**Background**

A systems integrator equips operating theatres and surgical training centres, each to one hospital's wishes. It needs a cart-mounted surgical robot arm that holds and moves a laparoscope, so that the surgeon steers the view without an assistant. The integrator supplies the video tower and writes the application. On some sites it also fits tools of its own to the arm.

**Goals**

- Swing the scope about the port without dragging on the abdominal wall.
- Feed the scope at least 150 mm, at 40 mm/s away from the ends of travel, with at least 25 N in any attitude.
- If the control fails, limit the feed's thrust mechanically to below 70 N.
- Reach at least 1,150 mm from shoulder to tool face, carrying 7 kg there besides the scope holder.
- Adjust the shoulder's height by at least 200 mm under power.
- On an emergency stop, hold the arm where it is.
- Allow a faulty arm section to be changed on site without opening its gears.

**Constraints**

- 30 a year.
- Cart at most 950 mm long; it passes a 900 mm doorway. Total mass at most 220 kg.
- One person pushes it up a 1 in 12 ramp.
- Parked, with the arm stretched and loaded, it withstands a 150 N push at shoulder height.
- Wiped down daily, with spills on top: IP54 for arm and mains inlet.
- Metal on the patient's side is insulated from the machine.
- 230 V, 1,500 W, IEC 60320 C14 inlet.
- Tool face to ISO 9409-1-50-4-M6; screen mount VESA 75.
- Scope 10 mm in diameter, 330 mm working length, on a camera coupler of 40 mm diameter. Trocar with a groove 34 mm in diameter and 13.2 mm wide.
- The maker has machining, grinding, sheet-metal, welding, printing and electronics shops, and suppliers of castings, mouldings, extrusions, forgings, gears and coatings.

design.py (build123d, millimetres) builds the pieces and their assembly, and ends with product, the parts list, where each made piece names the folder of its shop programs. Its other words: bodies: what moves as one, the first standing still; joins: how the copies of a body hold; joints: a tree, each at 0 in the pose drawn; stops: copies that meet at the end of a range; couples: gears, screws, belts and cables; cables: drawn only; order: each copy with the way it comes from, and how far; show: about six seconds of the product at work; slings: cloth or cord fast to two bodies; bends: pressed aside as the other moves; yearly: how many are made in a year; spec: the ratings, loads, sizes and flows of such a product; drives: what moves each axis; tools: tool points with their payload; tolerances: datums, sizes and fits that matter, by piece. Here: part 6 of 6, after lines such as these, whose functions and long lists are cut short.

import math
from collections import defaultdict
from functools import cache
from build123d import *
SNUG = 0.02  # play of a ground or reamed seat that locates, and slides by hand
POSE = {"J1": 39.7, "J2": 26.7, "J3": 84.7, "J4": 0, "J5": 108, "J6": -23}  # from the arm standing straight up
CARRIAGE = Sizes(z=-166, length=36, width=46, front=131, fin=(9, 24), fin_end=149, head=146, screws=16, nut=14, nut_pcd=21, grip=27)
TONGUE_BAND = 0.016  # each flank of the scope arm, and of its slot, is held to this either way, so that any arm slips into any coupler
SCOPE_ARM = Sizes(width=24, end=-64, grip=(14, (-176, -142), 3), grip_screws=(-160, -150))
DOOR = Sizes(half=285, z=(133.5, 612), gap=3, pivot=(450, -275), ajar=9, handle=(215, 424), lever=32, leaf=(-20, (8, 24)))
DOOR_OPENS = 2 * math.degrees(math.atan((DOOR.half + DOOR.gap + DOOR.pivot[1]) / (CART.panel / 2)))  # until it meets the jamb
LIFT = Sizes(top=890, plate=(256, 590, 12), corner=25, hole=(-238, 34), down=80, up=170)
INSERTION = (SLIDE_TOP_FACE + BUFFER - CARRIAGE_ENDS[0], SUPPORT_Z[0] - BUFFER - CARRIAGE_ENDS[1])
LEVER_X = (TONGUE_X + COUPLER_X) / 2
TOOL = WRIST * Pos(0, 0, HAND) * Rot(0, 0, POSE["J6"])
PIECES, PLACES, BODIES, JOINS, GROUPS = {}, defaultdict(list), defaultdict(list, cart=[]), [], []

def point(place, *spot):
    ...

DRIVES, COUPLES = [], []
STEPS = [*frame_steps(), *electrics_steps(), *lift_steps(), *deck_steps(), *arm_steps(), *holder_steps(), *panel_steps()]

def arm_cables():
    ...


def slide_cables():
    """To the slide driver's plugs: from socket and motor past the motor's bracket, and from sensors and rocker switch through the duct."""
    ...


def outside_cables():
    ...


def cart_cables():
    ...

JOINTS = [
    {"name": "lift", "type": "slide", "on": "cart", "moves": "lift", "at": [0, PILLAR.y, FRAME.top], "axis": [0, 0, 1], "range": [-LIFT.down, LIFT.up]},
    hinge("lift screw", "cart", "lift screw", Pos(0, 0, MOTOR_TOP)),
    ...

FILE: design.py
product = {
    "name": "Cart-mounted laparoscope holder",
    "yearly": 30,
    "pieces": PIECES,
    "bodies": dict(BODIES),
    "joins": JOINS,
    "joints": JOINTS,
    "stops": [{"joint": "lift", "at": -LIFT.down, "between": ["Pillar buffer-3", "Top ball bush-1"]},
              {"joint": "lift", "at": LIFT.up, "between": ["Pillar buffer-1", "Ball bush-1"]},
              {"joint": "insertion", "at": INSERTION[0], "between": ["Carriage-1", "Slide buffer-1"]},
              {"joint": "insertion", "at": INSERTION[1], "between": ["Carriage-1", "Slide buffer-2"]},
              {"joint": "door", "at": -DOOR.ajar, "between": ["Door-1", "Door buffer-1"]},
              {"joint": "door", "at": DOOR_OPENS - DOOR.ajar, "between": ["Door-1", "Rear panel-1"]}],
    "tolerances": {name: {"features": [{"at": [LEVER_X, way * width / 2, CARRIAGE.z], "place": TONGUE_BAND} for way in (-1, 1)]}
                   for name, width in (("Scope arm", SCOPE_ARM.width), ("Coupler block", SCOPE_ARM.width + 2 * SNUG))},
    "couples": COUPLES,
    "drives": DRIVES,
    "bends": [["Near slot lip-1", "Carriage-1"], ["Far slot lip-1", "Carriage-1"]],
    "slings": [["Bellows-1", "cart", "lift"]],
    "tools": [{"on": "Tool flange-1", "at": point(TOOL), "payload_kg": 7}],  # 10 kg at the flange, less some 3 kg of holder
    "cables": [*arm_cables(), *slide_cables(), *outside_cables(), *cart_cables()],
    "order": [*GROUPS, *STEPS],
    "show": [{"move": dict(zip(("lift", *POSE, "insertion"), row)), "seconds": 0.8, "steady": True} for row in (
        (11, 3.9, 0.2, -0.1, -6.1, -0.5, 4, -22),
        (22, 7.4, -0.3, 1.5, -11.5, -2.9, 8, -38),
        (33, 5.2, 7, -7.7, -2.5, 11.7, 14, -10),
        (44, 0.7, 5.9, -4.1, 10.8, 8.1, 20, 22),
        (33, -2.1, -2.1, 7.8, 14.5, -8.3, 14, 54),
        (22, -0.2, -5.9, 11.7, 6.3, -16.4, 8, 72),
        (11, -0.1, -3.9, 7.1, 2.1, -10.3, 3, 36),
        (0, 0, 0, 0, 0, 0, 0, 0))],
    "spec": {"grams": 170000, "volts": 230, "watts": 1500, "mates": [["Screen case-1", "VESA 75"], ["Tool flange-1", "PCD 50"]]},
}
